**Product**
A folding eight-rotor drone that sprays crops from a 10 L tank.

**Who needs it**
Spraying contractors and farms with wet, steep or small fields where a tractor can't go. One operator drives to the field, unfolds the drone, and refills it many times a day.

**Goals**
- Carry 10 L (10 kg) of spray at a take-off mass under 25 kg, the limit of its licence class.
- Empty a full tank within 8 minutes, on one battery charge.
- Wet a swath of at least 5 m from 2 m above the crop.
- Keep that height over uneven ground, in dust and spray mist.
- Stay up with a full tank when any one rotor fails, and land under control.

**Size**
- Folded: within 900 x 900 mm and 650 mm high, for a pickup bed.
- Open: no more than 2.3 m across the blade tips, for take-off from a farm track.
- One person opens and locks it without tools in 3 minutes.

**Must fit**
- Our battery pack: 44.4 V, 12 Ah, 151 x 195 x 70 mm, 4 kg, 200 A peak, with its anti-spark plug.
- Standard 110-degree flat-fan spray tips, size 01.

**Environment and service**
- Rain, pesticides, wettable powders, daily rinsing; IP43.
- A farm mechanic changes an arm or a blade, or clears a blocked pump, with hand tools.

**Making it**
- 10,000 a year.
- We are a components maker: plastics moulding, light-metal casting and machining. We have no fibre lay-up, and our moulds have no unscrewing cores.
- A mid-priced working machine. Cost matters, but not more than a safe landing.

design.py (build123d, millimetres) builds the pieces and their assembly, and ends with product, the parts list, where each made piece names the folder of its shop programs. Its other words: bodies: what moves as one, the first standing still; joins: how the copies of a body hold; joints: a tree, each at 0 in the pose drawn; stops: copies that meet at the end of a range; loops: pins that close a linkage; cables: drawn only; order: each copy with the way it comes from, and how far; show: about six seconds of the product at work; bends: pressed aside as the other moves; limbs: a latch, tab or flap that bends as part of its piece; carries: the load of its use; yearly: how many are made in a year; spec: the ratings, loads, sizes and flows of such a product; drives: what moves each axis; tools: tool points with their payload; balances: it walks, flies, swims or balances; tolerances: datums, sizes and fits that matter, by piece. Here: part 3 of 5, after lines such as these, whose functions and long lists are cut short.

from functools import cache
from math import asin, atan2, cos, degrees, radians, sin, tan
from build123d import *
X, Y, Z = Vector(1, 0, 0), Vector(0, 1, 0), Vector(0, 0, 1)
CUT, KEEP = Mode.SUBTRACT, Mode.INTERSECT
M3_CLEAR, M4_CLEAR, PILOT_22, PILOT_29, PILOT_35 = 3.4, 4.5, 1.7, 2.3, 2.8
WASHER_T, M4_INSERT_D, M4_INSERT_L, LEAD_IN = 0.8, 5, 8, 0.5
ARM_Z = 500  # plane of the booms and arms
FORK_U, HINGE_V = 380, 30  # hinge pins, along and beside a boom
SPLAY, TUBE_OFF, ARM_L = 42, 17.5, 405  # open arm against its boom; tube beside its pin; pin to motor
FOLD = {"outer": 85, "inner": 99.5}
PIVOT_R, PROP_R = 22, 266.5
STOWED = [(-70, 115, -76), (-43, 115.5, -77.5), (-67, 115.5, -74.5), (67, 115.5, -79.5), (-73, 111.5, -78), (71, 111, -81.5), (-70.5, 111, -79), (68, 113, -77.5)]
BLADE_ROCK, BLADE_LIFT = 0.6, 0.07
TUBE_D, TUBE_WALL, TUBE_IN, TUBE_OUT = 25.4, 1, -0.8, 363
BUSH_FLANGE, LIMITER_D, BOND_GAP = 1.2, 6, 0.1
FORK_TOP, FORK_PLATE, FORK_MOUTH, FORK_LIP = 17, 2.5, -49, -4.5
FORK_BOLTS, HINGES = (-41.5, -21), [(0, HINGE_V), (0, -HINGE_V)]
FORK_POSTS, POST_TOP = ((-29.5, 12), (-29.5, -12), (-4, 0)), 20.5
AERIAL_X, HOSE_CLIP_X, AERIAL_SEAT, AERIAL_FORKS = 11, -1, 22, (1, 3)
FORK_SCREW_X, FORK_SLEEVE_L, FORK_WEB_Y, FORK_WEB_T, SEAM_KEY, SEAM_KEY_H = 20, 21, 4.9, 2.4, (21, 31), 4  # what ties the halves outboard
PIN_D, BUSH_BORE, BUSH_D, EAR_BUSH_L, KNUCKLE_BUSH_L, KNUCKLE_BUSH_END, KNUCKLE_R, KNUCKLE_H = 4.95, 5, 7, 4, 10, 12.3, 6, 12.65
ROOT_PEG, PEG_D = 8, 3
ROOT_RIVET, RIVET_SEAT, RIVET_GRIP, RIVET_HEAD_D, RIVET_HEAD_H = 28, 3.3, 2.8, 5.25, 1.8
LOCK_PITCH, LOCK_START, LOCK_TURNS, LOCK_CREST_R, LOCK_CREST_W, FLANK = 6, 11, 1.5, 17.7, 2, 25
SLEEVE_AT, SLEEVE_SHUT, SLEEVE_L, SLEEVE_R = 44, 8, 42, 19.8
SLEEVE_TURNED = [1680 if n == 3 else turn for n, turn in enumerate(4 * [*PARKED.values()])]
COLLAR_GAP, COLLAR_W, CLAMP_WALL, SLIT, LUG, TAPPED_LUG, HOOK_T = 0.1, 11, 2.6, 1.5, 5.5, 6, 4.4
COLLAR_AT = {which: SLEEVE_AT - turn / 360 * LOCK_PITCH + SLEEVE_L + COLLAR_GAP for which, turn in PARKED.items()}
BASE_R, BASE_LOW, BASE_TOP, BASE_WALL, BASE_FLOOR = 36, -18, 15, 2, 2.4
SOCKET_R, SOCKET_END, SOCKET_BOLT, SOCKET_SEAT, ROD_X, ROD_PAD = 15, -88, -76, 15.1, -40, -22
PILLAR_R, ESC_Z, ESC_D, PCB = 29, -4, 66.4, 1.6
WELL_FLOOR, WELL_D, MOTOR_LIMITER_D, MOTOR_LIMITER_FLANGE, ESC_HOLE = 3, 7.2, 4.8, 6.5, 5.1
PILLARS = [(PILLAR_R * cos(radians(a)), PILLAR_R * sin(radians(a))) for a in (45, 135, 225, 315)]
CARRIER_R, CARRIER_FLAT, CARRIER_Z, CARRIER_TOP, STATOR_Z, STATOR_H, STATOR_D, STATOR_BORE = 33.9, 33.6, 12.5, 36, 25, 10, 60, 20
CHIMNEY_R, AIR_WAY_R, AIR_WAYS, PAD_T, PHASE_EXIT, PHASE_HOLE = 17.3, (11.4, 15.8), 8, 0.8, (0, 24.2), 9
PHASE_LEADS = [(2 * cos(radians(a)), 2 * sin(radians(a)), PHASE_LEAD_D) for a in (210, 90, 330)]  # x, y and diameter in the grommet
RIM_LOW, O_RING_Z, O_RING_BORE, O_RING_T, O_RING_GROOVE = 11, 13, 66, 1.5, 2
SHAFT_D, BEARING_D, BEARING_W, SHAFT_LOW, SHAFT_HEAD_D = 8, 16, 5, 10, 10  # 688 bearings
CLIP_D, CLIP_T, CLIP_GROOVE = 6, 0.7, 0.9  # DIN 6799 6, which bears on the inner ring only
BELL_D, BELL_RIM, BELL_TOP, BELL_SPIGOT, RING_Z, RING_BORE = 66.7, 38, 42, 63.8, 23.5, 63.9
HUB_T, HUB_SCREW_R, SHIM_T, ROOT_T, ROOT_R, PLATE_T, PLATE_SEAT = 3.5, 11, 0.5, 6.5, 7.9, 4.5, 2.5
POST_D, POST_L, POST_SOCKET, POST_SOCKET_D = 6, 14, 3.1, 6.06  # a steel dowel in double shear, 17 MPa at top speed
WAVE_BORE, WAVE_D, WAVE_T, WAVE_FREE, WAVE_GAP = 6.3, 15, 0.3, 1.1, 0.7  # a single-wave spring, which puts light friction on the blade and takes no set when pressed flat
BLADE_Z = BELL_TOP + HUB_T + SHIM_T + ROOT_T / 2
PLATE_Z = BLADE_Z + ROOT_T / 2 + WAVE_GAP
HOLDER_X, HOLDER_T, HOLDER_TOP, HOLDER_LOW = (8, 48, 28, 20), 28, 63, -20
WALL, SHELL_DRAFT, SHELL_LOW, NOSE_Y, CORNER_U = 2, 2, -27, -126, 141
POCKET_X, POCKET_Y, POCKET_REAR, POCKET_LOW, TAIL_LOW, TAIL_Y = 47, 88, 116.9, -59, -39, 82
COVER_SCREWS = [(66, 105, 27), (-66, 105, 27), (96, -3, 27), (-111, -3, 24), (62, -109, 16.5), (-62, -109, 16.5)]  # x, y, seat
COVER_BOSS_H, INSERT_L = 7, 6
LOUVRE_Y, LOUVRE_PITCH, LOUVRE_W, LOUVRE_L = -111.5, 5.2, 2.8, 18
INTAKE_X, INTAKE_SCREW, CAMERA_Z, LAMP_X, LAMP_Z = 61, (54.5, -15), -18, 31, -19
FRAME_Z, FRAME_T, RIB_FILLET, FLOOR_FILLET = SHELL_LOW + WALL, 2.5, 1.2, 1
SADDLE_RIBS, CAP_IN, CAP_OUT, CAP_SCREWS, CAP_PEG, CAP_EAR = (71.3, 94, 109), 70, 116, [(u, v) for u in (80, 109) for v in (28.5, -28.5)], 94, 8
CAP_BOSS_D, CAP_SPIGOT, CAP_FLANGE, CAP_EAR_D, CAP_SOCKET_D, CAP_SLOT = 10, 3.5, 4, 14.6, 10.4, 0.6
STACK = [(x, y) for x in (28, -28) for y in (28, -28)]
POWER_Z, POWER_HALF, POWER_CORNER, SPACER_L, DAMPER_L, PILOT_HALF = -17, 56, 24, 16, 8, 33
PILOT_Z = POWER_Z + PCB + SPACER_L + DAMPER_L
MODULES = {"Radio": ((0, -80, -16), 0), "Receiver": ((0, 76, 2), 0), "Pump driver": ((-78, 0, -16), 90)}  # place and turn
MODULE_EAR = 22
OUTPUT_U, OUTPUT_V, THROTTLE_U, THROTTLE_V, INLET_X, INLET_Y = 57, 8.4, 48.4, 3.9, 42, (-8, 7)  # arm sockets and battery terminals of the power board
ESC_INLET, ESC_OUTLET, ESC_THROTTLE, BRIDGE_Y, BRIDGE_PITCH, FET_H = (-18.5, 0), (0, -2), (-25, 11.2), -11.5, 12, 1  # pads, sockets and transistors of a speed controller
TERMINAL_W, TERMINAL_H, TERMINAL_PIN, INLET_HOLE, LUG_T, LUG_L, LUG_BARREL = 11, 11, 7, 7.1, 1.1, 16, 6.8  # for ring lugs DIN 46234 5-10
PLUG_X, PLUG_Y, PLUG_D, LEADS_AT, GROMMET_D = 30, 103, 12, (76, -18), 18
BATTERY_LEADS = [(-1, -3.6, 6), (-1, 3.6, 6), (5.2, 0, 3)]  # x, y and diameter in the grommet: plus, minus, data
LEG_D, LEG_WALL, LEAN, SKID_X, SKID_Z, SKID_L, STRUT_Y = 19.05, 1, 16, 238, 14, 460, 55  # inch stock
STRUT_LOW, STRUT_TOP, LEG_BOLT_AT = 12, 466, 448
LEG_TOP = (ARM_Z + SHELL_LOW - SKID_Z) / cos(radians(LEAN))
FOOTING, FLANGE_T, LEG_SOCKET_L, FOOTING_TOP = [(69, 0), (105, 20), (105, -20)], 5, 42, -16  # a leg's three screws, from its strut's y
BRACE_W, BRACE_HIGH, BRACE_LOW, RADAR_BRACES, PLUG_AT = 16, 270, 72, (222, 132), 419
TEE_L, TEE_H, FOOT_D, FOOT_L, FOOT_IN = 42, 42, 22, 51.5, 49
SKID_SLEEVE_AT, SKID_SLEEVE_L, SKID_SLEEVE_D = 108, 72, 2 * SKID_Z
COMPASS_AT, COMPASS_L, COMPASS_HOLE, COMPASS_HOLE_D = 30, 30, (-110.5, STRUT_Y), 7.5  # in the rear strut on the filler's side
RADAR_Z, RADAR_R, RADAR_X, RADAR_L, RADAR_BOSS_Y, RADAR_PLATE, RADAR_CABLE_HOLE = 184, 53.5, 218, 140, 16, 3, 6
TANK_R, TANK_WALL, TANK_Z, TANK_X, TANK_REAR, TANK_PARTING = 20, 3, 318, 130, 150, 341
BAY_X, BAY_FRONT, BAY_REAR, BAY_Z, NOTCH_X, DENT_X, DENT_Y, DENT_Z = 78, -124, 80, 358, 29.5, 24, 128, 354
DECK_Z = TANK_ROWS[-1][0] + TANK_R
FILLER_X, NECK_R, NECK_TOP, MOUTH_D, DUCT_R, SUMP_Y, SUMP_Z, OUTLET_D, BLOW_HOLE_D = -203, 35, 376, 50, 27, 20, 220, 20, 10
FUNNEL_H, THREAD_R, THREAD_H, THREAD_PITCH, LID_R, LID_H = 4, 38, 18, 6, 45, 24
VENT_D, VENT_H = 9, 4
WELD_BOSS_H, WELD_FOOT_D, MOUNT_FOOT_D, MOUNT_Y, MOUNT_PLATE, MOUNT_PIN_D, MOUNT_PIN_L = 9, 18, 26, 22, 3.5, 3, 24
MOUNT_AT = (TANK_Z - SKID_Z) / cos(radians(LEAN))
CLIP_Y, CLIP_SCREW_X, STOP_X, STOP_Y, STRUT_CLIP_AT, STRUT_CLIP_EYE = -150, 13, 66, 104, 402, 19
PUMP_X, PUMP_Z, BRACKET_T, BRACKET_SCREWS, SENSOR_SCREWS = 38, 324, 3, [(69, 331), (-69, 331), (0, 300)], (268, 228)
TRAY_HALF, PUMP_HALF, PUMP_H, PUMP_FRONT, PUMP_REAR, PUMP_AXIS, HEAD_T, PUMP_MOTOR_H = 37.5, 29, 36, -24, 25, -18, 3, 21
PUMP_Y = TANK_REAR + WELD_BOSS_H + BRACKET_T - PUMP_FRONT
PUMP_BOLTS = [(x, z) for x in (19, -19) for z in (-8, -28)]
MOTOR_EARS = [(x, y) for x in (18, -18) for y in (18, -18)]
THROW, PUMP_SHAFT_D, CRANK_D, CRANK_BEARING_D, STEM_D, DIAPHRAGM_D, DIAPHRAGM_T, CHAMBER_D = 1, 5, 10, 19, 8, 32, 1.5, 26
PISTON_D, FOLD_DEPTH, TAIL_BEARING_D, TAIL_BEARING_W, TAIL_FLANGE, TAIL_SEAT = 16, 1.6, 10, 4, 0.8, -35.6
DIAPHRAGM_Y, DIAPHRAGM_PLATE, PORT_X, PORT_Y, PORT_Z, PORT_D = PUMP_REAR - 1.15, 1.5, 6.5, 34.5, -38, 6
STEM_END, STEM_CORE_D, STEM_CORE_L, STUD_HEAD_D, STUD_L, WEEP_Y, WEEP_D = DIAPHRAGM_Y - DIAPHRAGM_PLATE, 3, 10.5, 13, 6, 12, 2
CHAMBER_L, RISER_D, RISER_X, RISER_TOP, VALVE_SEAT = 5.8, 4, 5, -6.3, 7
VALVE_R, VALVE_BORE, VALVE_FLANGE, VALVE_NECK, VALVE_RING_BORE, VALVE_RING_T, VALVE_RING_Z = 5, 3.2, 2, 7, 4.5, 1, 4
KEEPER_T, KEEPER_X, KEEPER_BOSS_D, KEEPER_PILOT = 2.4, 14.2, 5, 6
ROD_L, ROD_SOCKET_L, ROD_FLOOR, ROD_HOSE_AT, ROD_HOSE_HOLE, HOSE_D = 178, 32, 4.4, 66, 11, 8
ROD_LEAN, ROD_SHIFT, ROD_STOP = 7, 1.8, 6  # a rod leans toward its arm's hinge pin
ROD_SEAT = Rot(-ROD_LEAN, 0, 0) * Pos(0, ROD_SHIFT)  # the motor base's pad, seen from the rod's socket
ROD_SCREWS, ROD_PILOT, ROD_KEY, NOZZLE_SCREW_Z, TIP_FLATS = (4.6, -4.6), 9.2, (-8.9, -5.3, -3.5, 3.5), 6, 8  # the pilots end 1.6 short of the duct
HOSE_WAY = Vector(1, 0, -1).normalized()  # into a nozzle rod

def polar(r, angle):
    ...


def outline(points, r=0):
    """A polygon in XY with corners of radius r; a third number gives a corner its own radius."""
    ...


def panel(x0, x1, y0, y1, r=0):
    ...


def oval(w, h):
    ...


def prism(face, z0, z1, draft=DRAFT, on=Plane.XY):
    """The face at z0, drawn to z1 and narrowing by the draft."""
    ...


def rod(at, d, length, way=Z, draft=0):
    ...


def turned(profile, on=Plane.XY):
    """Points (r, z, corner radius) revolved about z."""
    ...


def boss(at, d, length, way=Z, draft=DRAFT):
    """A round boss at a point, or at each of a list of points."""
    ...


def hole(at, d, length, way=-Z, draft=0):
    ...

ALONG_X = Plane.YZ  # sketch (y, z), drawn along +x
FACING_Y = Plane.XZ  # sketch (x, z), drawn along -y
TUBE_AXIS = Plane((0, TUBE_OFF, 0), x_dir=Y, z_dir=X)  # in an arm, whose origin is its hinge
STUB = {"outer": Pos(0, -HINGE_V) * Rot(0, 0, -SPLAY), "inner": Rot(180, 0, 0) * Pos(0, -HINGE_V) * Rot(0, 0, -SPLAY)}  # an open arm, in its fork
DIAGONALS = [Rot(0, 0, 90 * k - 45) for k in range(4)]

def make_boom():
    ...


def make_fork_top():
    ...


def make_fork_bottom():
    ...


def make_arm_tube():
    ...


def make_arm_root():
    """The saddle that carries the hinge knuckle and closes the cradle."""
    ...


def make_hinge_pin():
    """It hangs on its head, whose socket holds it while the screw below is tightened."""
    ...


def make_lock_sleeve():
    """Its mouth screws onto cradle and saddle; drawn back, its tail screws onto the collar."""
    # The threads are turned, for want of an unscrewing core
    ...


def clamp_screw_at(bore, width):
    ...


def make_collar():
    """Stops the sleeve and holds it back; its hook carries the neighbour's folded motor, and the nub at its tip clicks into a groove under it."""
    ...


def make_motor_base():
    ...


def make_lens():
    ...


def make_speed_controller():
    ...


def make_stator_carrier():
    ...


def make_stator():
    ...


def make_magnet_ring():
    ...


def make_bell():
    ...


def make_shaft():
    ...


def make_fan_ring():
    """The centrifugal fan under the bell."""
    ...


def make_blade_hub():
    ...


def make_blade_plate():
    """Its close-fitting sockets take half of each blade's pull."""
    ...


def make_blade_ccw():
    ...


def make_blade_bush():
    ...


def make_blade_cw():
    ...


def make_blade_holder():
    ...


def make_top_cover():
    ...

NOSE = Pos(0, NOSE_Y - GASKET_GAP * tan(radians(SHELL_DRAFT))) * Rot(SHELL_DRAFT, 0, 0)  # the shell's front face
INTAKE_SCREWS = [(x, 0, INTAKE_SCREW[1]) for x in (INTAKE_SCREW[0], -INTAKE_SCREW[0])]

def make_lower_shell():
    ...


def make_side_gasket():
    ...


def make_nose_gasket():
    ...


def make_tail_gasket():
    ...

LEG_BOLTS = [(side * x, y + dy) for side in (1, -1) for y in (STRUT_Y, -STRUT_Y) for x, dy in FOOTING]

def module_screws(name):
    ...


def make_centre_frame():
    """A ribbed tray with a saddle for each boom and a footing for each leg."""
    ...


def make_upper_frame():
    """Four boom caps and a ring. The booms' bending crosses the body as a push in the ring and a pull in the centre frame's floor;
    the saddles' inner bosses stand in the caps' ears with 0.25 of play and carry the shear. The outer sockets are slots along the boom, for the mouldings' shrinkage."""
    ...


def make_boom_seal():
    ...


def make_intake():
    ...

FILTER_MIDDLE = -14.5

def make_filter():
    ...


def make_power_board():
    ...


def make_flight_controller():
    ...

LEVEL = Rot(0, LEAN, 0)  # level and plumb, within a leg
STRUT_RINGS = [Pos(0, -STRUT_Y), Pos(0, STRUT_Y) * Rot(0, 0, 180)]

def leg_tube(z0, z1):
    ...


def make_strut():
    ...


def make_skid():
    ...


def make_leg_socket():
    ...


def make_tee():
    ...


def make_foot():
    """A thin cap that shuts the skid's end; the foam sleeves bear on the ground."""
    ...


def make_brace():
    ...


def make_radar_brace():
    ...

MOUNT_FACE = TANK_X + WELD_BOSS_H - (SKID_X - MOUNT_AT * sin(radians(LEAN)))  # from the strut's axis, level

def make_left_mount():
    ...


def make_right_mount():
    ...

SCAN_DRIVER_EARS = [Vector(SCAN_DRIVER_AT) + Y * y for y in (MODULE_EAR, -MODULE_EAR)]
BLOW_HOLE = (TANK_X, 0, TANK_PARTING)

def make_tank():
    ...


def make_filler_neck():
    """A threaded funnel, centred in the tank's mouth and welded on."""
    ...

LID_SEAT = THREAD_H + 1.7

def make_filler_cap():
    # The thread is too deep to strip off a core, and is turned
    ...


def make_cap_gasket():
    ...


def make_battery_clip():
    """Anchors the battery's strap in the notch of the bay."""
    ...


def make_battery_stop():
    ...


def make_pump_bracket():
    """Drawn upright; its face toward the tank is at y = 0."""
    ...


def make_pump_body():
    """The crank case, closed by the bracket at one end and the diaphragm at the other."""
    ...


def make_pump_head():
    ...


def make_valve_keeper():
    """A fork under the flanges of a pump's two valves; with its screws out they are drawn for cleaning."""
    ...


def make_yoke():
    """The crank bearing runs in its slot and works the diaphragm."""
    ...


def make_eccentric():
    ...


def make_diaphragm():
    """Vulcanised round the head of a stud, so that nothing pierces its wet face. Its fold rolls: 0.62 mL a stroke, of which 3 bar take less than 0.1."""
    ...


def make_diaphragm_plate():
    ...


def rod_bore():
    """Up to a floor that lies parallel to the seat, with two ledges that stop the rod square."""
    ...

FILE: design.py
def rod_socket_moulding():
    with BuildPart() as p:
        boss((0, 0, 2), 24.4, ROD_SOCKET_L + 2, -Z, 0.6)
        add(prism(panel(-20, 20, -20, 20), 0, 10, 0).moved(ROD_SEAT), mode=CUT)
        add(prism(panel(*ROD_KEY, 1), -1, 2).moved(Pos(0, ROD_SHIFT)))
        add(rod_bore(), mode=CUT)
    return p.part


def make_rod_socket():
    """Its seat is aslant. Turned half round, it serves the arms that fold the other way."""
    with BuildPart() as p:
        add(rod_socket_moulding())
        add([rod((0, y, 0), 3.1, ROD_FLOOR, -Z).moved(ROD_SEAT) for y in ROD_SCREWS], mode=CUT)
    return p.part

def hose_way(d, length=12):
    """A round along the hose, where it passes the rod's wall."""
    return rod(Vector(-LEG_D / 2, 0, -ROD_HOSE_AT) - 10 * HOSE_WAY, d, 10 + length, HOSE_WAY)


def make_nozzle_rod():
    with BuildPart() as p:
        leg_tube(-ROD_STOP - ROD_L, -ROD_STOP)
        add(hose_way(ROD_HOSE_HOLE), mode=CUT)
        hole((0, 0, NOZZLE_SCREW_Z - ROD_STOP - ROD_L), 3.1, LEG_D, -X)
    return p.part


# ---------------------------------------------------------------- bought pieces
def hexagon(across, z0, z1):
    return prism(outline([polar(across / 2 / cos(radians(30)), 60 * k) for k in range(6)]), z0, z1, 0)


@cache
def screw(kind, d, length):
    across, high, key = {"button": (1.9 * d, 0.55 * d, 0.65 * d), "cap": (1.5 * d + 1, d, 0.8 * d), "tapping": (1.9 * d, 0.83 * d, 0)}[kind]
    r = across / 2
    head = {"button": [(r, 0.08 * d), (0.78 * r, 0.68 * high), (0.45 * r, high)], "cap": [(r, high - 0.3), (r - 0.3, high)], "tapping": [(r, 0.55 * high), (0.85 * r, 0.85 * high), (0.55 * r, high)]}[kind]
    point = (0.1 * d, 0.8 * d) if kind == "tapping" else (0.38 * d, 0.12 * d)
    with BuildPart() as p:
        add(turned([(0, -length), (point[0], -length), (d / 2, point[1] - length), (d / 2, 0), (r, 0), *head, (0, high)]))
        if key:
            add(hexagon(key, 0.35 * high, high), mode=CUT)
        else:
            add([prism(panel(-0.45 * d, 0.45 * d, -0.1 * d, 0.1 * d), 0.4 * high, high, 0).moved(Rot(0, 0, a)) for a in (0, 90)], mode=CUT)
    return p.part


@cache
def lock_nut(d):
    across = {3: 5.5, 4: 7}[d]
    with BuildPart() as p:
        add(hexagon(across, 0, 0.8 * d))
        add(turned([(0, 0), (across / 2 - 0.15, 0), (across / 2 - 0.15, d + 0.6), (across / 2 - 0.55, d + 1), (0, d + 1)]))
        hole((0, 0, 0), d, d + 1, Z)
    return p.part


@cache
def ring(bore, outside, z0, z1):
    with BuildPart() as p:
        add(turned([(bore / 2, z0), (outside / 2, z0), (outside / 2, z1), (bore / 2, z1)]))
    return p.part


@cache
def dowel(d, length):
    with BuildPart() as p:
        add(turned([(0, 0), (0.4 * d, 0), (d / 2, 0.1 * d), (d / 2, length - 0.1 * d), (0.4 * d, length), (0, length)]))
    return p.part


@cache
def o_ring(bore, cord):
    with BuildPart() as p:
        Torus((bore + cord) / 2, cord / 2)
    return p.part


def make_thermal_pad():
    """As squeezed between the transistors and the rib."""
    with BuildPart() as p:
        add(prism(panel(-1.5 * BRIDGE_PITCH, 1.5 * BRIDGE_PITCH, -2.4, 2.4), 0, PAD_T, 0))
    return p.part


def make_tube_bush():
    """Lines an arm tube's mouth, where the harness bends at the fold."""
    r = TUBE_D / 2
    with BuildPart() as p:
        add(turned([(r - 2.6, -BUSH_FLANGE, 1), (r - 0.1, -BUSH_FLANGE), (r - 0.1, 0), (r - TUBE_WALL + 0.04, 0), (r - TUBE_WALL + 0.04, 5), (r - 1.6, 6), (r - 2.2, 6)], ALONG_X))
    return p.part


def make_root_rivet():
    """As set, from the floor of its seat."""
    r, low = RIVET_HEAD_D / 2, -RIVET_GRIP
    with BuildPart() as p:
        with BuildSketch(Plane.XZ):
            with BuildLine():
                Polyline((r, 0), (PEG_D / 2, 0), (PEG_D / 2, low), (r, low))
                TangentArc((0, low - RIVET_HEAD_H), (r, low), tangent=X)
                TangentArc((0, RIVET_HEAD_H), (r, 0), tangent=X)
                Line((0, RIVET_HEAD_H), (0, low - RIVET_HEAD_H))
            make_face()
        revolve(axis=Axis.Z)
    return p.part


def make_motor_limiter():
    """Reaches through floor and board to the carrier's pillar, so that the screw clamps only metal."""
    low, top = ESC_Z - WELL_FLOOR, ESC_Z + PCB
    with BuildPart() as p:
        add(turned([(1.6, low - WASHER_T), (MOTOR_LIMITER_FLANGE / 2, low - WASHER_T), (MOTOR_LIMITER_FLANGE / 2, low), (MOTOR_LIMITER_D / 2, low), (MOTOR_LIMITER_D / 2, top - 0.2), (MOTOR_LIMITER_D / 2 - 0.2, top), (1.6, top)]))
    return p.part


def make_terminal():
    with BuildPart() as p:
        add(prism(panel(-TERMINAL_W / 2, TERMINAL_W / 2, -TERMINAL_W / 2, TERMINAL_W / 2, 1), 0, TERMINAL_H, 0))
        boss((0, 0, 0), TERMINAL_PIN, PCB + 1, -Z, 0)
        hole((0, 0, TERMINAL_H), 5, TERMINAL_H - 0.5)
    return p.part


def make_battery_lug():
    with BuildPart() as p:
        add(prism(outline([(-5, -5, 4.9), (5, -5, 4.9), (LUG_L / 2 + 1, -2.5), (LUG_L / 2 + 1, 2.5), (5, 5, 4.9), (-5, 5, 4.9)]), 0, LUG_T, 0))
        boss((LUG_L / 2, 0, LUG_BARREL / 2 + 0.1), LUG_BARREL, LUG_L / 2, X, 0)
        hole((LUG_L / 2, 0, LUG_BARREL / 2 + 0.1), 4.5, LUG_L / 2, X)
        hole((0, 0, 0), 5.3, LUG_T, Z)
    return p.part


def make_e_clip():
    with BuildPart() as p:
        with BuildSketch():
            Circle(CLIP_D)
            Circle(CLIP_D / 2, mode=CUT)
            add(outline([(0, -2.6), (3, -2.6), (7, -2.7), (7, 2.7), (3, 2.6), (0, 2.6)]), mode=CUT)
        extrude(amount=CLIP_T)
    return p.part


def make_bearing_outer():
    """With its two seals, which lie below the faces."""
    r, seal, w = BEARING_D / 2, 7, BEARING_W
    with BuildPart() as p:
        add(turned([(5.6, 0.3), (seal, 0.3), (seal, 0), (r, 0), (r, w), (seal, w), (seal, w - 0.3), (5.6, w - 0.3)]))
    return p.part


def make_spacer():
    with BuildPart() as p:
        add(hexagon(5, 0, SPACER_L))
        boss((0, 0, 0), 3, 7, -Z, 0)
        hole((0, 0, SPACER_L), 3, 8)
    return p.part


def make_damper():
    with BuildPart() as p:
        add(turned([(0, -6), (1.5, -6), (1.5, 0), (3.5, 0), (3, DAMPER_L / 2), (3.5, DAMPER_L), (1.5, DAMPER_L), (1.5, DAMPER_L - 4.5), (0, DAMPER_L - 4.5)]))
    return p.part


@cache
def module(wide, high):
    """A cased unit with two ears."""
    with BuildPart() as p:
        add(prism(panel(-18, 18, -wide / 2, wide / 2, 3), 0, high, 0))
        add(prism(oval(2 * MODULE_EAR + 7, 7), 0, 2, 0))
        for x in (MODULE_EAR, -MODULE_EAR):
            hole((x, 0, 2), 3.1, 2)
    return p.part


def make_camera():
    with BuildPart() as p:
        add(turned([(0, -1.8), (3.9, -1.8), (3.9, 0), (0, 0)]))
        add(prism(panel(-9, 9, -5.2, 5.2, 1), 0, 15.2, 0))
    return p.part


def make_lamp():
    with BuildPart() as p:
        add(turned([(0, -2.4), (3.9, -2.4, 0.8), (3.9, 0), (5, 0), (5, 5.7), (0, 5.7)]))
    return p.part


def barbed_stem(d, wall, length):
    """A slit stem that snaps through a hole."""
    stem = turned([(d / 2 - 1.3, 0), (d / 2 - 0.05, 0), (d / 2 - 0.05, wall + 0.05), (d / 2 + 0.35, wall + 0.05), (d / 2 - 0.4, length), (d / 2 - 1.3, length)])
    return stem - prism(panel(-0.6, 0.6, -d, d), 0.5, length + 1, 0) - prism(panel(-d, d, -0.6, 0.6), 0.5, length + 1, 0)


@cache
def grommet(d, grip, squeeze, *leads):
    """Fills a hole in a wall, and seals round each lead (x, y, diameter)."""
    r = d / 2
    with BuildPart() as p:
        add(turned([(0, -1.5), (r + 1.5, -1.5), (r + 1.5, 0), (r + squeeze, 0), (r + squeeze, grip), (r + squeeze + 0.6, grip), (r - 0.5, grip + 1.5), (0, grip + 1.5)]))
        for x, y, lead_d in leads:
            hole((x, y, -1.5), lead_d, grip + 3, Z)
    return p.part


def make_rod_grommet():
    """Lines the hose's way into a nozzle rod."""
    outer, inner = LEG_D / 2, LEG_D / 2 - LEG_WALL
    with BuildPart() as p:
        add(hose_way(ROD_HOSE_HOLE + 1.6))
        add(ring(2 * inner - 1, 2 * outer + 1.6, -ROD_L, 0), mode=KEEP)
        add(ring(2 * inner, 2 * outer, -ROD_L, 0) - hose_way(ROD_HOSE_HOLE), mode=CUT)
        add(hose_way(ROD_HOSE_HOLE - 1.4), mode=CUT)
    return p.part


def make_cable_bush():
    """Seals and relieves the radar's cable."""
    r = RADAR_CABLE_HOLE / 2 - 0.03
    with BuildPart() as p:
        add(turned([(2.3, -11), (3.2, -11), (5, -2), (5, 0), (r, 0), (r, 2.4), (2.3, 2.4)], ALONG_X))
    return p.part


def make_plug():
    """A sealed plug in the floor of the rear pocket."""
    with BuildPart() as p:
        add(prism(panel(-11, 11, -8, 8, 3), 0, -13, 0))
        add(barbed_stem(PLUG_D, WALL, 7))
        boss((-17, 0, -8), 7, 34, X, 0)
    return p.part


def make_battery_plug():
    with BuildPart() as p:
        add(prism(panel(-24, 9, -13, 13, 3), 0, 14, 0))
        add(prism(panel(-42, -24, -11, 11, 2), 2, 12, 0))
        for y in (5.5, -5.5):
            hole((-42, y, 7), 5, 14, X)
        hole((-42, 0, 7), 3, 8, X)  # the pack's data contacts
        hole((0, 0, 0), 4, 9, Z)
    return p.part


def make_aerial():
    with BuildPart() as p:
        add(turned([(0, 0), (5, 0), (4.2, 92, 3.8), (0, 92)]))
        add(barbed_stem(6, AERIAL_SEAT - FORK_TOP + FORK_PLATE, 10).moved(Rot(180, 0, 0)))
    return p.part


def make_hose_clip():
    with BuildPart() as p:
        add(barbed_stem(6, AERIAL_SEAT - FORK_TOP + FORK_PLATE, 10).moved(Rot(180, 0, 0)))
        add(prism(outline([(-6.5, 0), (6.5, 0), (6.5, 16, 5), (-6.5, 16, 5)]), -4, 4, 0, ALONG_X))
        hole((-5, 0, 9), HOSE_D + 1, 10, X)
    return p.part


def make_strut_clip():
    with BuildPart() as p:
        add(ring(LEG_D, LEG_D + 4, -4, 4))
        add(prism(panel(10, STRUT_CLIP_EYE + 7, -7, 7, 5), -4, 4, 0, FACING_Y))
        add(prism(panel(-15, 0, -6, 6), -5, 5, 0), mode=CUT)
        hole((STRUT_CLIP_EYE, -5, 0), HOSE_D + 1.5, 10, Y)
    return p.part


@cache
def weld_boss(foot_d):
    r = foot_d / 2
    with BuildPart() as p:
        add(turned([(0, 0), (r, 0), (r, 2.5), (r * 2 / 3, 3.5), (r * 2 / 3, WELD_BOSS_H), (2, WELD_BOSS_H), (2, 1), (0, 1)]))
    return p.part


def make_blow_plug():
    with BuildPart() as p:
        add(turned([(0, -TANK_WALL), (BLOW_HOLE_D / 2 - 0.1, -TANK_WALL), (BLOW_HOLE_D / 2, 0), (7.5, 0), (7.5, 1.5, 0.8), (0, 1.5)]))
    return p.part


def union_nut(at, way):
    """Clamps a hose on its barb."""
    return (hexagon(11, 0, 9) - ring(HOSE_D - 1.5, HOSE_D + 0.2, 3, 9)).moved(Plane(at, z_dir=way).location)


def make_outlet():
    """Weld-on outlet with a screw-off strainer and a hose elbow."""
    with BuildPart() as p:
        add(turned([(0, -24), (17, -24, 3), (17, -4), (13.5, -4), (13.5, 0), (9.8, 0), (9.8, 22, 3), (0, 22)]))
        boss((0, 0, -16), HOSE_D - 1, 36, Y, 0)
        hole((0, 0, 22), 14, 41)
        hole((0, 0, -16), 4.5, 36, Y)
    return p.part


def make_flow_meter():
    """Electromagnetic meter and manifold; drawn like the pump bracket."""
    with BuildPart() as p:
        add(prism(panel(-13, 13, SENSOR_SCREWS[1] - 5, SENSOR_SCREWS[0] + 6, 3), -BRACKET_T, -14, 0, FACING_Y))
        add(prism(panel(-21, 21, 226, 256, 4), -12, -44, 0, FACING_Y))
        boss((0, 30, 228), 28, 34, -Z, 0)
        boss((-26, 30, 204), HOSE_D - 1, 52, X, 0)
        boss((0, 30, 204), HOSE_D - 1, 28, -Y, 0)
        hole((-26, 30, 204), 4.5, 52, X)
        hole((0, 30, 204), 4.5, 28, -Y)
        for z in SENSOR_SCREWS:
            hole((0, BRACKET_T, z), 4, 9, Y)
    return p.part


def valve_spigot():
    """The profile from the flange up, with the groove for the O-ring."""
    r, groove, low, high = PORT_D / 2, VALVE_RING_BORE / 2, VALVE_RING_Z - 0.7 * VALVE_RING_T, VALVE_RING_Z + 0.7 * VALVE_RING_T
    return [(VALVE_R, 0), (r, 0), (r, low), (groove, low), (groove, high), (r, high), (r, VALVE_SEAT - LEAD_IN), (r - LEAD_IN, VALVE_SEAT)]


def valve_flats():
    """The keeper slides in here, and stops the valve from turning."""
    return [prism(panel(side * VALVE_NECK / 2, side * 2 * VALVE_R, -VALVE_R, VALVE_R), 0.15 - VALVE_FLANGE, -VALVE_FLANGE - KEEPER_T - 0.2, 0) for side in (1, -1)]


def make_inlet_valve():
    with BuildPart() as p:
        add(turned([(VALVE_BORE / 2, -20), (3, -20), (3.6, -15), (3, -15), (3, -9), (VALVE_R, -9), *valve_spigot(), (VALVE_BORE / 2, VALVE_SEAT)]))
        add(valve_flats(), mode=CUT)
    return p.part


def make_outlet_valve():
    """Feeds a nozzle on each side; the pressure sensor is at its foot."""
    with BuildPart() as p:
        add(turned([(0, -44), (VALVE_R, -44, 1), *valve_spigot(), (0, VALVE_SEAT)]))
        add(valve_flats(), mode=CUT)
        boss((0, -15, -29), HOSE_D - 1.5, 30, Y, 0)
        add([union_nut((0, side * 6, -29), Y * side) for side in (1, -1)])
        hole((0, 0, VALVE_SEAT), VALVE_BORE, VALVE_SEAT + 29)
        hole((0, -15, -29), 4, 30, Y)
    return p.part


def make_pump_motor():
    """The shaft ends flush with its top, where an anvil backs it while the bearings are pressed on."""
    with BuildPart() as p:
        add(turned([(PUMP_SHAFT_D / 2 + 0.05, 0), (21.5, 0), (21.5, PUMP_MOTOR_H, 2.5), (PUMP_SHAFT_D / 2 + 0.05, PUMP_MOTOR_H)]))
        add(turned([(21, 0), (22.1, 0), (22.1, 4), (21, 5)]))
        for x, y in MOTOR_EARS:
            add(prism(oval(16, 7), 0, 2, 0).moved(Pos(x * 0.83, y * 0.83) * Rot(0, 0, 45 * x / y)))
            hole((x, y, 2), 2.4, 2)
    return p.part


def make_pump_shaft():
    with BuildPart() as p:
        add(dowel(PUMP_SHAFT_D, PUMP_MOTOR_H - TAIL_SEAT + TAIL_FLANGE).moved(Pos(0, 0, TAIL_SEAT - TAIL_FLANGE)))
    return p.part


def make_tail_outer():
    """With its flange and two seals."""
    r, low, top = TAIL_BEARING_D / 2, -TAIL_FLANGE, TAIL_BEARING_W - TAIL_FLANGE
    with BuildPart() as p:
        add(turned([(3.4, low + 0.2), (4.3, low + 0.2), (4.3, low), (5.8, low), (5.8, 0), (r, 0), (r, top), (4.3, top), (4.3, top - 0.2), (3.4, top - 0.2)]))
    return p.part


SCAN_FOOT, SCAN_FACE = 2.5, 23


def make_scan_stator():
    with BuildPart() as p:
        add(turned([(2.5, SCAN_FOOT), (17.5, SCAN_FOOT), (17.5, 10), (14, 10), (14, 17), (2.5, 17)], ALONG_X))
        for y in (10, -10):
            hole((SCAN_FOOT, y, 0), 3, 7, X)
    return p.part


def make_scan_rotor():
    with BuildPart() as p:
        add(turned([(14.05, 10.1), (17.5, 10.1), (17.5, SCAN_FACE), (2.5, SCAN_FACE), (2.5, 17.1), (14.05, 17.1)], ALONG_X))
        for z in (13, -13):
            hole((SCAN_FACE, 0, z), 3, 5.5, -X)
    return p.part


def make_antenna():
    with BuildPart() as p:
        boss((SCAN_FACE, 0, 0), 35, 3.5, X, 0)
        add(prism(panel(-42, 42, -7, 7, 3), SCAN_FACE + 3, RADAR_L - 16, 0, ALONG_X))
        for z in (13, -13):
            hole((SCAN_FACE, 0, z), M3_CLEAR, 3.5, X)
    return p.part


NOZZLE_BRANCH, NOZZLE_END, BLEED_AT, BLEED_END = -24, -44, 16, 32


def make_nozzle_body():
    """With its screw out it is drawn from the rod, hose and all."""
    plug = LEG_D / 2 - LEG_WALL - 0.05
    with BuildPart() as p:
        add(turned([(0, 24), (2.9, 24), (3.5, 21), (3.2, 21), (3.2, 12), (plug - LEAD_IN, 12), (plug, 12 - LEAD_IN), (plug, 0), (11.5, 0), (11.5, -10), (9, -12), (9, NOZZLE_END), (0, NOZZLE_END)]))
        add(turned([(0, 3), (8, 3), (8, BLEED_END), (6.5, BLEED_END), (6.5, BLEED_END + 10, 1.5), (0, BLEED_END + 10)], Plane((0, 0, NOZZLE_BRANCH), z_dir=X)))
        add([prism(panel(0, 7.4, -0.8, 0.8), BLEED_END + 1, BLEED_END + 8.5, 0).moved(Plane((0, 0, NOZZLE_BRANCH), z_dir=X).location * Rot(0, 0, 45 * k)) for k in range(8)])
        add(union_nut((0, 0, 12), Z))
        hole((0, 0, 24), 4, 24 - NOZZLE_END)
        hole((-plug, 0, NOZZLE_SCREW_Z), PILOT_29, 5.8, X)
    return p.part


def make_bleed_cap():
    with BuildPart() as p:
        add(turned([(8, BLEED_AT), (12.5, BLEED_AT), (12.5, BLEED_END, 2), (8, BLEED_END)], ALONG_X))
        for side in (1, -1):
            add(prism(panel(side * 12, side * 17, -1.5, 1.5, 1), BLEED_AT + 2, BLEED_END - 1, 0, ALONG_X))
        add(prism(panel(BLEED_AT + 4, BLEED_AT + 8, -3.5, 3.5), -14, 14, 0), mode=CUT)  # bayonet windows
    return p.part


def tip_outline():
    """Its flats key the tip in the cap."""
    return rod((0, 0, 0), 10, 14, -Z) & prism(panel(-6, 6, -TIP_FLATS / 2, TIP_FLATS / 2), -14, 0, 0)


def make_nozzle_cap():
    with BuildPart() as p:
        add(turned([(9, 9), (13, 9), (13, -6, 2), (9, -9), (0, -9), (0, 0), (9, 0)]))
        add(tip_outline(), mode=CUT)
        add(prism(panel(-3.5, 3.5, 2, 6), -14, 14, 0, ALONG_X), mode=CUT)  # bayonet windows
        for side in (1, -1):
            add(prism(panel(-1.5, 1.5, side * 12.5, side * 19, 1), -5, 8, 0))
    return p.part


def make_spray_tip():
    """The slot lies along the arm, so that the fan spreads across the line of flight."""
    with BuildPart() as p:
        add(turned([(2, 0), (5, 0), (5, -13, 3), (0.4, -13), (0.4, -10), (2, -8)]))
        add(tip_outline(), mode=KEEP)
        add(prism(panel(-6, 6, -0.5, 0.5), -14, -11.5, 0), mode=CUT)
    return p.part


# ---------------------------------------------------------------- places
BODY = Pos(0, 0, ARM_Z)
FLIP = Rot(180, 0, 0)
BOOMS = [BODY * turn for turn in DIAGONALS]  # front +x first, anticlockwise
FORKS = [boom * Pos(FORK_U, 0) for boom in BOOMS]
ARM_KEYS = [(k, which) for k in range(4) for which in FOLD]  # side (front, +x, rear, -x) and arm
SENSE = {"outer": -1, "inner": 1}


def fork_of(k, which):
    return FORKS[k - (which == "inner")]


def arm_place(k, which):
    return fork_of(k, which) * STUB[which] * Rot(0, 0, -FOLD[which])


def upright(k, which, x):
    """A place on an arm's tube, with z up."""
    return arm_place(k, which) * Pos(x, TUBE_OFF) * (FLIP if which == "inner" else Location())


ARMS = [arm_place(*key) for key in ARM_KEYS]
PINS = [arm * (FLIP if which == "inner" else Location()) for arm, (k, which) in zip(ARMS, ARM_KEYS)]
COLLARS = [upright(*key, COLLAR_AT[key[1]] + COLLAR_W) * Plane((0, 0, 0), x_dir=-Y, z_dir=-X).location for key in ARM_KEYS]
MOTORS = [upright(*key, ARM_L) for key in ARM_KEYS]
HUBS = [motor * Rot(0, 0, stowed[0]) for motor, stowed in zip(MOTORS, STOWED)]
POSTS = [hub * Rot(0, 0, turn) * Pos(PIVOT_R, 0, BLADE_Z) for hub in HUBS for turn in (0, 180)]
PIVOTS = [POSTS[2 * n + j] * Pos(0, 0, BLADE_LIFT) * Rot(SENSE[which] * BLADE_ROCK, 0, 0) * Rot(0, 0, SENSE[which] * fold) for n, (k, which) in enumerate(ARM_KEYS) for j, fold in enumerate(STOWED[n][1:])]
COPPER = (2, 4, 6)  # arms with a copper-coloured plate
SPRAYING = (2, 3, 6, 7)  # arms with a nozzle
ROD_TURNS = {"outer": Rot(0, 0, 180), "inner": Location()}
ROD_PADS = {n: MOTORS[n] * Pos(ROD_X, 0, ROD_PAD) for n in SPRAYING}
ROD_SOCKETS = [pad * ROD_TURNS[ARM_KEYS[n][1]] * ROD_SEAT.inverse() for n, pad in ROD_PADS.items()]
RODS = [at * ROD_TURNS[ARM_KEYS[n][1]] for at, n in zip(ROD_SOCKETS, SPRAYING)]
NOZZLES = [at * Pos(0, 0, -ROD_STOP - ROD_L) for at in RODS]
HOLDERS = [BODY * Rot(0, 0, 90 * k) * Pos(x, 0) for k, x in enumerate(HOLDER_X)]
LEGS = [Rot(0, 0, turn) * Pos(SKID_X, 0, SKID_Z) * Rot(0, -LEAN, 0) for turn in (0, 180)]  # radar side, filler side
STRUTS = [leg * Pos(0, y) for leg in LEGS for y in (-STRUT_Y, STRUT_Y)]
LEG_SOCKETS = [strut * Pos(0, 0, LEG_TOP) for strut in STRUTS]
BRACES = [leg * Pos(0, 0, at - BRACE_W / 2) for leg, at in ((LEGS[0], BRACE_HIGH), (LEGS[1], BRACE_HIGH), (LEGS[1], BRACE_LOW))]
RADAR_BRACE_PLACES = [LEGS[0] * Pos(0, 0, at - BRACE_W / 2) for at in RADAR_BRACES]
MOUNTS = [(strut * Pos(0, 0, MOUNT_AT - BRACE_W / 2), side) for strut, side in zip(STRUTS, (-1, 1, -1, 1))] + [(STRUTS[0] * Pos(0, 0, PLUG_AT), -1)]
TABS = [at * Pos(0, 0, BRACE_W / 2) * LEVEL * Pos(MOUNT_FACE, side * MOUNT_Y) * Rot(0, 90, 0) for at, side in MOUNTS]  # z points away from the tank
BATTERY_PLUG = TABS[4] * Rot(0, 0, 90) * FLIP
RADAR = Pos(RADAR_X, 0, RADAR_Z)
BRACKET = Pos(0, TANK_REAR + WELD_BOSS_H, 0)
PUMPS = [Pos(x, PUMP_Y, PUMP_Z) for x in (PUMP_X, -PUMP_X)]
TO_REAR, TO_NOSE = Rot(-90, 0, 0), Rot(90, 0, 0)  # z toward +y, toward -y
STOPS = [Pos(x, STOP_Y, DECK_Z) for x in (STOP_X, -STOP_X)]
MOUNT_BOSSES = [tab * Pos(0, 0, -WELD_BOSS_H) for tab in TABS[:4]]
WELD_BOSSES = [Pos(x, TANK_REAR, z) * TO_REAR for x, z in BRACKET_SCREWS] + [Pos(x, CLIP_Y, BAY_Z) for x in (CLIP_SCREW_X, -CLIP_SCREW_X)] + STOPS
FILLER = Pos(FILLER_X, 0, NECK_TOP + FUNNEL_H)
INTAKE = BODY * NOSE
CLIP_TURNS = (45, -80, 65, -80)  # hose against its boom
HOSE_CLIPS = [at * FLIP * Pos(HOSE_CLIP_X, 0, AERIAL_SEAT) * Rot(0, 0, -turn) for at, turn in zip(FORKS, CLIP_TURNS)]
STRUT_CLIPS = [at * Pos(0, 0, STRUT_CLIP_AT) for at in STRUTS]
INLETS, OUTLETS = ([at * Pos(way * side * PORT_X, PORT_Y, PORT_Z) for at, side in zip(PUMPS, (1, -1))] for way in (-1, 1))
CLAMP_SCREWS = ([at * clamp_screw_at(TUBE_D, COLLAR_W) for at in COLLARS] + [at * place * clamp_screw_at(LEG_D, BRACE_W) for at in BRACES + RADAR_BRACE_PLACES for place in STRUT_RINGS]
                + [at * Rot(0, 0, 90 - 90 * side) * clamp_screw_at(LEG_D, BRACE_W) for at, side in MOUNTS])
TANK_SCREWS = ([tab * Pos(0, 0, MOUNT_PLATE) for tab in TABS] + [at * Pos(0, 0, WELD_BOSS_H + 3) for at in WELD_BOSSES] + [BRACKET * Pos(0, 0, z) * TO_NOSE for z in SENSOR_SCREWS])
STRUT_BOLT_SEAT = 12.62
FORK_SEATS = [at * side * Pos(x, 0, FORK_TOP) for side in (Location(), FLIP) for at in FORKS for x in FORK_BOLTS]  # under the heads, then under the nuts
CAP_SEATS = [at * Pos(u, v, CAP_EAR) for at in BOOMS for u, v in CAP_SCREWS]
LEG_SEATS = [BODY * Pos(x, y, SHELL_LOW - FLANGE_T) * FLIP for x, y in LEG_BOLTS]
CROTCH_SEATS = [at * FLIP * Pos(FORK_SCREW_X, 0, FORK_TOP) for at in FORKS]
ON_WASHER = Pos(0, 0, WASHER_T)
TERMINALS = [BODY * Pos(INLET_X, y, POWER_Z + PCB) for y in INLET_Y]
LUGS = [at * Pos(0, 0, TERMINAL_H) * Rot(0, 0, degrees(atan2(LEADS_AT[1] + dy - y, LEADS_AT[0] + dx - INLET_X))) for at, y, (dx, dy, d) in zip(TERMINALS, INLET_Y, BATTERY_LEADS)]  # each points at its hole in the grommet

if __name__ == "__main__":
    boom, fork_top, fork_bottom, tube, root, pin, sleeve, collar = make_boom(), make_fork_top(), make_fork_bottom(), make_arm_tube(), make_arm_root(), make_hinge_pin(), make_lock_sleeve(), make_collar()
    base, lens, controller, carrier, stator, magnets, bell, shaft = make_motor_base(), make_lens(), make_speed_controller(), make_stator_carrier(), make_stator(), make_magnet_ring(), make_bell(), make_shaft()
    fan, e_clip, hub, plate, blade_cw, blade_ccw, holder = make_fan_ring(), make_e_clip(), make_blade_hub(), make_blade_plate(), make_blade_cw(), make_blade_ccw(), make_blade_holder()
    seal, spacer, damper, lamp, plug, aerial, hose_clip = make_boom_seal(), make_spacer(), make_damper(), make_lamp(), make_plug(), make_aerial(), make_hose_clip()
    strut, skid, leg_socket, tee, foot, brace, radar_brace = make_strut(), make_skid(), make_leg_socket(), make_tee(), make_foot(), make_brace(), make_radar_brace()
    mounts, valve, pump_motor, pump_shaft, tail_outer = {1: make_left_mount(), -1: make_right_mount()}, make_inlet_valve(), make_pump_motor(), make_pump_shaft(), make_tail_outer()
    tube_bush, keeper, thermal_pad, foam, side_gasket = make_tube_bush(), make_valve_keeper(), make_thermal_pad(), make_filter(), make_side_gasket()
    pump_body, pump_head, yoke, eccentric, diaphragm = make_pump_body(), make_pump_head(), make_yoke(), make_eccentric(), make_diaphragm()
    rod_socket, nozzle_rod, nozzle, bleed_cap, nozzle_cap, tip = make_rod_socket(), make_nozzle_rod(), make_nozzle_body(), make_bleed_cap(), make_nozzle_cap(), make_spray_tip()
    battery_stop, strut_clip, outlet_valve, bearing_outer, rod_grommet = make_battery_stop(), make_strut_clip(), make_outlet_valve(), make_bearing_outer(), make_rod_grommet()
    rivet, motor_limiter, blade_bush, terminal, lug, stud = make_root_rivet(), make_motor_limiter(), make_blade_bush(), make_terminal(), make_battery_lug(), make_diaphragm_plate()

    bearings = [motor * Pos(0, 0, z) for motor in MOTORS for z in (CARRIER_Z, CARRIER_TOP - BEARING_W)]
    assembly = Compound(children=[
        Pos() * make_tank(),  # Tank-1
        BODY * make_lower_shell(),  # Lower shell-1
        BODY * make_centre_frame(),  # Centre frame-1
        BODY * make_top_cover(),  # Top cover-1
        *[BODY * Pos(x, y, seat - COVER_BOSS_H) * ring(3, 4, -INSERT_L, 0) for x, y, seat in COVER_SCREWS],  # Insert
        *[BODY * Pos(x, y, POWER_Z) * ring(3, 4, -INSERT_L, 0) for x, y in STACK],  # Insert
        *[at * Pos(u, v, CAP_SPIGOT) * ring(4, M4_INSERT_D, -M4_INSERT_L, 0) for at in BOOMS for u, v in CAP_SCREWS],  # M4 insert
        *[BODY * Pos(x, y, FOOTING_TOP) * ring(4, M4_INSERT_D, -M4_INSERT_L, 0) for x, y in LEG_BOLTS],  # M4 insert
        *[BODY * Rot(0, 0, turn) * side_gasket for turn in (0, 180)],  # Side gasket
        BODY * make_nose_gasket(),  # Nose gasket-1
        BODY * make_tail_gasket(),  # Tail gasket-1
        *[BODY * Pos(at) * screw("button", 3, 12) for at in COVER_SCREWS],  # Cover screw
        INTAKE * make_intake(),  # Intake-1
        INTAKE * TO_NOSE * foam,  # Filter-1
        BODY * Pos(0, LOUVRE_Y - FILTER_MIDDLE, FRAME_Z) * foam,  # Filter-2
        INTAKE * Pos(0, -19.2, CAMERA_Z) * TO_REAR * make_camera(),  # Camera-1
        *[INTAKE * Pos(x, -9.7, LAMP_Z) * TO_REAR * lamp for x in (LAMP_X, -LAMP_X)],  # Lamp
        BODY * Pos(0, 0, POWER_Z) * make_power_board(),  # Power board-1
        *[at * terminal for at in TERMINALS],  # Battery terminal
        *[at * lug for at in LUGS],  # Battery lug
        *[at * Pos(0, 0, LUG_T) * screw("button", 5, 8) for at in LUGS],  # Terminal screw
        *[BODY * Pos(x, y, POWER_Z + PCB) * spacer for x, y in STACK],  # Spacer
        *[BODY * Pos(x, y, PILOT_Z - DAMPER_L) * damper for x, y in STACK],  # Damper
        BODY * Pos(0, 0, PILOT_Z) * make_flight_controller(),  # Flight controller-1
        *[BODY * Pos(x, y, PILOT_Z + PCB) * screw("button", 3, 5) for x, y in STACK],  # Board screw
        BODY * Pos(MODULES["Radio"][0]) * module(28, 12),  # Radio-1
        BODY * Pos(MODULES["Receiver"][0]) * module(34, 10),  # Receiver-1
        BODY * Pos(MODULES["Pump driver"][0]) * Rot(0, 0, 90) * module(26, 14),  # Pump driver-1
        *[BODY * Pos(x, PLUG_Y, POCKET_LOW) * plug for x in (PLUG_X, -PLUG_X)],  # Plug
        BODY * Pos(*LEADS_AT, SHELL_LOW) * grommet(GROMMET_D, WALL, 0.5, *BATTERY_LEADS),  # Grommet-1
        *[at * boom for at in BOOMS],  # Boom
        BODY * make_upper_frame(),  # Upper frame-1
        *[at * ON_WASHER * screw("cap", 4, 14) for at in CAP_SEATS],  # Cap screw
        *[at * Pos(CORNER_U + 0.05, 0) * ALONG_X.location * seal for at in BOOMS],  # Boom seal
        *[at * fork_top for at in FORKS],  # Fork top
        *[at * FLIP * fork_bottom for at in FORKS],  # Fork bottom
        *[at * ring(4.3, LIMITER_D, -2 * FORK_TOP, 0) for at in FORK_SEATS[:8]],  # Limiter
        *[at * ring(4.3, 9, 0, WASHER_T) for at in FORK_SEATS + CAP_SEATS + LEG_SEATS + CROTCH_SEATS],  # M4 washer
        *[at * ON_WASHER * screw("button", 4, 45) for at in FORK_SEATS[:8]],  # Fork bolt
        *[at * ON_WASHER * lock_nut(4) for at in FORK_SEATS[8:]],  # M4 nut
        *[at * Pos(0, 0, -FORK_SLEEVE_L) * ring(4, M4_INSERT_D, -M4_INSERT_L, 0) for at in CROTCH_SEATS],  # M4 insert
        *[at * ring(4.3, LIMITER_D, -FORK_SLEEVE_L, 0) for at in CROTCH_SEATS],  # Fork sleeve
        *[at * ON_WASHER * screw("button", 4, 30) for at in CROTCH_SEATS],  # Fork screw
        *[at * side * ring(BUSH_BORE, BUSH_D, FORK_TOP - EAR_BUSH_L, FORK_TOP) for at in PINS for side in (Location(), FLIP)],  # Ear bush
        *[at * Pos(x, y, POST_TOP) * screw("tapping", 2.2, 4.5) for at in FORKS for x, y in FORK_POSTS],  # Mast screw
        *[FORKS[k] * FLIP * Pos(AERIAL_X, 0, AERIAL_SEAT) * aerial for k in AERIAL_FORKS],  # Aerial
        *[at * hose_clip for at in HOSE_CLIPS],  # Hose clip
        *[at * Pos(0, TUBE_OFF) * tube for at in ARMS],  # Arm tube
        *[at * Pos(TUBE_IN, TUBE_OFF) * tube_bush for at in ARMS],  # Tube bush
        *[at * root for at in ARMS],  # Arm root
        *[at * Pos(ROOT_RIVET, RIVET_SEAT) * TO_NOSE * rivet for at in ARMS],  # Root rivet
        *[at * side * ring(BUSH_BORE, BUSH_D, KNUCKLE_BUSH_END - KNUCKLE_BUSH_L, KNUCKLE_BUSH_END) for at in PINS for side in (Location(), FLIP)],  # Knuckle bush
        *[at * pin for at in PINS],  # Hinge pin
        *[at * FLIP * Pos(0, 0, FORK_TOP) * ring(3.2, 8, 0, WASHER_T) for at in PINS],  # Pin washer
        *[at * FLIP * Pos(0, 0, FORK_TOP) * ON_WASHER * screw("button", 3, 8) for at in PINS],  # Pin screw
        *[at * TUBE_AXIS.location * Pos(0, 0, SLEEVE_AT - turn / 360 * LOCK_PITCH) * Rot(0, 0, -turn) * sleeve for at, turn in zip(ARMS, SLEEVE_TURNED)],  # Lock sleeve
        *[at * collar for at in COLLARS],  # Collar
        *[at * screw("tapping", 2.9, 13) for at in CLAMP_SCREWS],  # Clamp screw
        *[at * base for at in MOTORS],  # Motor base
        *[at * lens for at in MOTORS],  # Lens
        *[at * Pos(SOCKET_BOLT, 0, SOCKET_SEAT) * screw("button", 3, 35) for at in MOTORS],  # Cross bolt
        *[at * FLIP * Pos(SOCKET_BOLT, 0, SOCKET_SEAT) * lock_nut(3) for at in MOTORS],  # M3 nut
        *[at * Pos(0, 0, ESC_Z) * controller for at in MOTORS],  # Speed controller
        *[at * carrier for at in MOTORS],  # Stator carrier
        *[at * Pos(0, 0, O_RING_Z) * o_ring(O_RING_BORE, O_RING_T) for at in MOTORS],  # O-ring
        *[at * Pos(0, BRIDGE_Y, ESC_Z + PCB + FET_H) * thermal_pad for at in MOTORS],  # Thermal pad
        *[at * Pos(*PHASE_EXIT, CARRIER_Z) * grommet(PHASE_HOLE, BASE_TOP - CARRIER_Z, 0.2, *PHASE_LEADS) for at in MOTORS],  # Phase grommet
        *[at * Pos(x, y) * motor_limiter for at in MOTORS for x, y in PILLARS],  # Motor limiter
        *[at * Pos(x, y, ESC_Z - WELL_FLOOR) * FLIP * ON_WASHER * screw("cap", 3, 12) for at in MOTORS for x, y in PILLARS],  # Motor screw
        *[at * stator for at in MOTORS],  # Stator
        *[at * bearing_outer for at in bearings],  # Bearing outer
        *[at * ring(SHAFT_D, 10.6, 0, BEARING_W) for at in bearings],  # Bearing inner
        *[at * shaft for at in HUBS],  # Shaft
        *[at * Pos(0, 0, CARRIER_Z - CLIP_GROOVE + 0.1) * e_clip for at in MOTORS],  # E-clip
        *[at * bell for n, at in enumerate(HUBS) if n != COPPER[0]],  # Bell
        HUBS[COPPER[0]] * bell,  # Copper bell-1
        *[at * magnets for at in HUBS],  # Magnet ring
        *[at * fan for at in HUBS],  # Fan ring
        *[at * Pos(0, 0, BELL_TOP) * hub for at in HUBS],  # Blade hub
        *[at * Pos(x, 0, BELL_TOP) * dowel(POST_D, POST_L) for at in HUBS for x in (PIVOT_R, -PIVOT_R)],  # Blade pin
        *[at * Pos(0, 0, PLATE_Z) * plate for n, at in enumerate(HUBS) if n not in COPPER],  # Blade plate
        *[HUBS[n] * Pos(0, 0, PLATE_Z) * plate for n in COPPER],  # Copper plate
        *[at * Pos(x, 0, PLATE_Z + PLATE_SEAT) * screw("button", 3, 18) for at in HUBS for x in (HUB_SCREW_R, -HUB_SCREW_R)],  # Hub screw
        *[at * Pos(0, 0, -ROOT_T / 2 - SHIM_T) * ring(POST_D + 0.1, 13, 0, SHIM_T) for at in POSTS],  # Blade washer
        *[at * Pos(0, 0, ROOT_T / 2) * ring(WAVE_BORE, WAVE_D, 0, WAVE_GAP) for at in POSTS],  # Wave spring
        *[at * blade_cw for n, at in enumerate(PIVOTS) if n % 4 < 2],  # Blade CW
        *[at * blade_ccw for n, at in enumerate(PIVOTS) if n % 4 >= 2],  # Blade CCW
        *[at * blade_bush for at in PIVOTS],  # Blade bush
        *[at * holder for at in HOLDERS],  # Blade holder
        *[at * rod_socket for at in ROD_SOCKETS],  # Rod socket
        *[at * Pos(0, y, -ROD_FLOOR) * FLIP * screw("tapping", 2.9, 13) for at in ROD_PADS.values() for y in ROD_SCREWS],  # Rod screw
        *[at * nozzle_rod for at in RODS],  # Nozzle rod
        *[at * rod_grommet for at in RODS],  # Rod grommet
        *[at * nozzle for at in NOZZLES],  # Nozzle body
        *[at * Pos(-LEG_D / 2, 0, NOZZLE_SCREW_Z) * Rot(0, -90, 0) * screw("tapping", 2.9, 6.5) for at in NOZZLES],  # Nozzle screw
        *[at * Pos(0, 0, NOZZLE_BRANCH) * bleed_cap for at in NOZZLES],  # Bleed cap
        *[at * Pos(0, 0, NOZZLE_END) * nozzle_cap for at in NOZZLES],  # Nozzle cap
        *[at * Pos(0, 0, NOZZLE_END) * tip for at in NOZZLES],  # Spray tip
        *[at * strut for at in STRUTS],  # Strut
        *[at * TO_REAR * skid for at in LEGS],  # Skid
        *[at * tee for at in STRUTS],  # Tee
        *[at * way * Pos(0, 0, SKID_L / 2 - FOOT_IN) * foot for at in LEGS for way in (TO_NOSE, TO_REAR)],  # Foot
        *[at * way * Pos(0, 0, SKID_SLEEVE_AT) * ring(LEG_D - 0.4, SKID_SLEEVE_D, 0, SKID_SLEEVE_L) for at in LEGS for way in (TO_NOSE, TO_REAR)],  # Skid sleeve
        STRUTS[2] * Pos(0, 0, COMPASS_AT) * dowel(LEG_D - 2 * LEG_WALL - 0.25, COMPASS_L),  # Compass-1
        *[at * leg_socket for at in LEG_SOCKETS],  # Leg socket
        *[at * Pos(STRUT_BOLT_SEAT, 0, LEG_BOLT_AT) * Rot(0, 90, 0) * screw("button", 3, 30) for at in STRUTS],  # Strut bolt
        *[at * Pos(-STRUT_BOLT_SEAT, 0, LEG_BOLT_AT) * Rot(0, -90, 0) * lock_nut(3) for at in STRUTS],  # M3 nut
        *[at * ON_WASHER * screw("cap", 4, 16) for at in LEG_SEATS],  # Leg bolt
        *[at * brace for at in BRACES],  # Brace
        *[at * radar_brace for at in RADAR_BRACE_PLACES],  # Radar brace
        *[at * mounts[side] for at, side in MOUNTS if side > 0],  # Left mount
        *[at * mounts[side] for at, side in MOUNTS if side < 0],  # Right mount
        *[at * Pos(-MOUNT_PIN_L / 2, 0, MOUNT_AT) * Rot(0, 90, 0) * dowel(MOUNT_PIN_D, MOUNT_PIN_L) for at in STRUTS],  # Mount pin
        BATTERY_PLUG * make_battery_plug(),  # Battery plug-1
        *[at * weld_boss(MOUNT_FOOT_D) for at in MOUNT_BOSSES],  # Mount boss
        *[at * weld_boss(WELD_FOOT_D) for at in WELD_BOSSES],  # Weld boss
        Pos(BLOW_HOLE) * Rot(0, 90, 0) * make_blow_plug(),  # Blow plug-1
        *[at * screw("button", 4, 10) for at in TANK_SCREWS],  # Tank screw
        Pos(0, CLIP_Y, BAY_Z + WELD_BOSS_H) * make_battery_clip(),  # Battery clip-1
        *[at * Pos(0, 0, WELD_BOSS_H) * battery_stop for at in STOPS],  # Battery stop
        *[at * strut_clip for at in STRUT_CLIPS],  # Strut clip
        FILLER * make_filler_neck(),  # Filler neck-1
        FILLER * make_filler_cap(),  # Filler cap-1
        FILLER * Pos(0, 0, LID_SEAT - 2) * make_cap_gasket(),  # Cap gasket-1
        FILLER * Pos(0, 0, LID_SEAT - VENT_H) * dowel(VENT_D, VENT_H),  # Breather valve-1
        Pos(0, SUMP_Y, SUMP_Z) * make_outlet(),  # Outlet-1
        BRACKET * make_pump_bracket(),  # Pump bracket-1
        BRACKET * make_flow_meter(),  # Flow meter-1
        *[at * pump_body for at in PUMPS],  # Pump body
        *[at * pump_head for at in PUMPS],  # Pump head
        *[at * Pos(x, PUMP_REAR + HEAD_T, z) * TO_REAR * screw("cap", 3, 60) for at in PUMPS for x, z in PUMP_BOLTS],  # Pump bolt
        *[at * Pos(x, PUMP_FRONT - BRACKET_T, z) * TO_NOSE * lock_nut(3) for at in PUMPS for x, z in PUMP_BOLTS],  # M3 nut
        *[at * pump_motor for at in PUMPS],  # Pump motor
        *[at * pump_shaft for at in PUMPS],  # Pump shaft
        *[at * Pos(x, y, 2) * screw("tapping", 2.2, 6.5) for at in PUMPS for x, y in MOTOR_EARS],  # Pump motor screw
        *[at * Pos(THROW, 0, PUMP_AXIS) * eccentric for at in PUMPS],  # Eccentric
        *[at * Pos(THROW, 0, PUMP_AXIS - 2.5) * ring(CRANK_D, CRANK_BEARING_D, 0, 5) for at in PUMPS],  # Crank bearing
        *[at * Pos(0, 0, TAIL_SEAT) * tail_outer for at in PUMPS],  # Tail outer
        *[at * Pos(0, 0, TAIL_SEAT - TAIL_FLANGE) * ring(PUMP_SHAFT_D, 6.5, 0, TAIL_BEARING_W) for at in PUMPS],  # Tail inner
        *[at * Pos(0, 0, PUMP_AXIS) * yoke for at in PUMPS],  # Yoke
        *[at * Pos(0, DIAPHRAGM_Y, PUMP_AXIS) * TO_REAR * diaphragm for at in PUMPS],  # Diaphragm
        *[at * Pos(0, DIAPHRAGM_Y, PUMP_AXIS) * TO_REAR * stud for at in PUMPS],  # Diaphragm plate
        *[at * Pos(0, STEM_END, PUMP_AXIS) * TO_REAR * ring(3, 4, -INSERT_L, 0) for at in PUMPS],  # Insert
        *[INTAKE * Pos(x, -3, z) * TO_NOSE * screw("tapping", 2.2, 9.5) for x, y, z in INTAKE_SCREWS],  # Nose screw
        *[BODY * Pos(at + 2 * Z) * screw("tapping", 2.9, 9.5) for name in MODULES for at in module_screws(name)],  # Module screw
        *[RADAR * Pos(at + 2 * X) * Rot(0, 90, 0) * screw("tapping", 2.9, 9.5) for at in SCAN_DRIVER_EARS],  # Module screw
        *[at * valve for at in INLETS],  # Inlet valve
        *[at * outlet_valve for at in OUTLETS],  # Outlet valve
        *[at * Pos(0, 0, VALVE_RING_Z) * o_ring(VALVE_RING_BORE, VALVE_RING_T) for at in INLETS + OUTLETS],  # Valve O-ring
        *[at * Pos(0, PORT_Y, PORT_Z) * keeper for at in PUMPS],  # Valve keeper
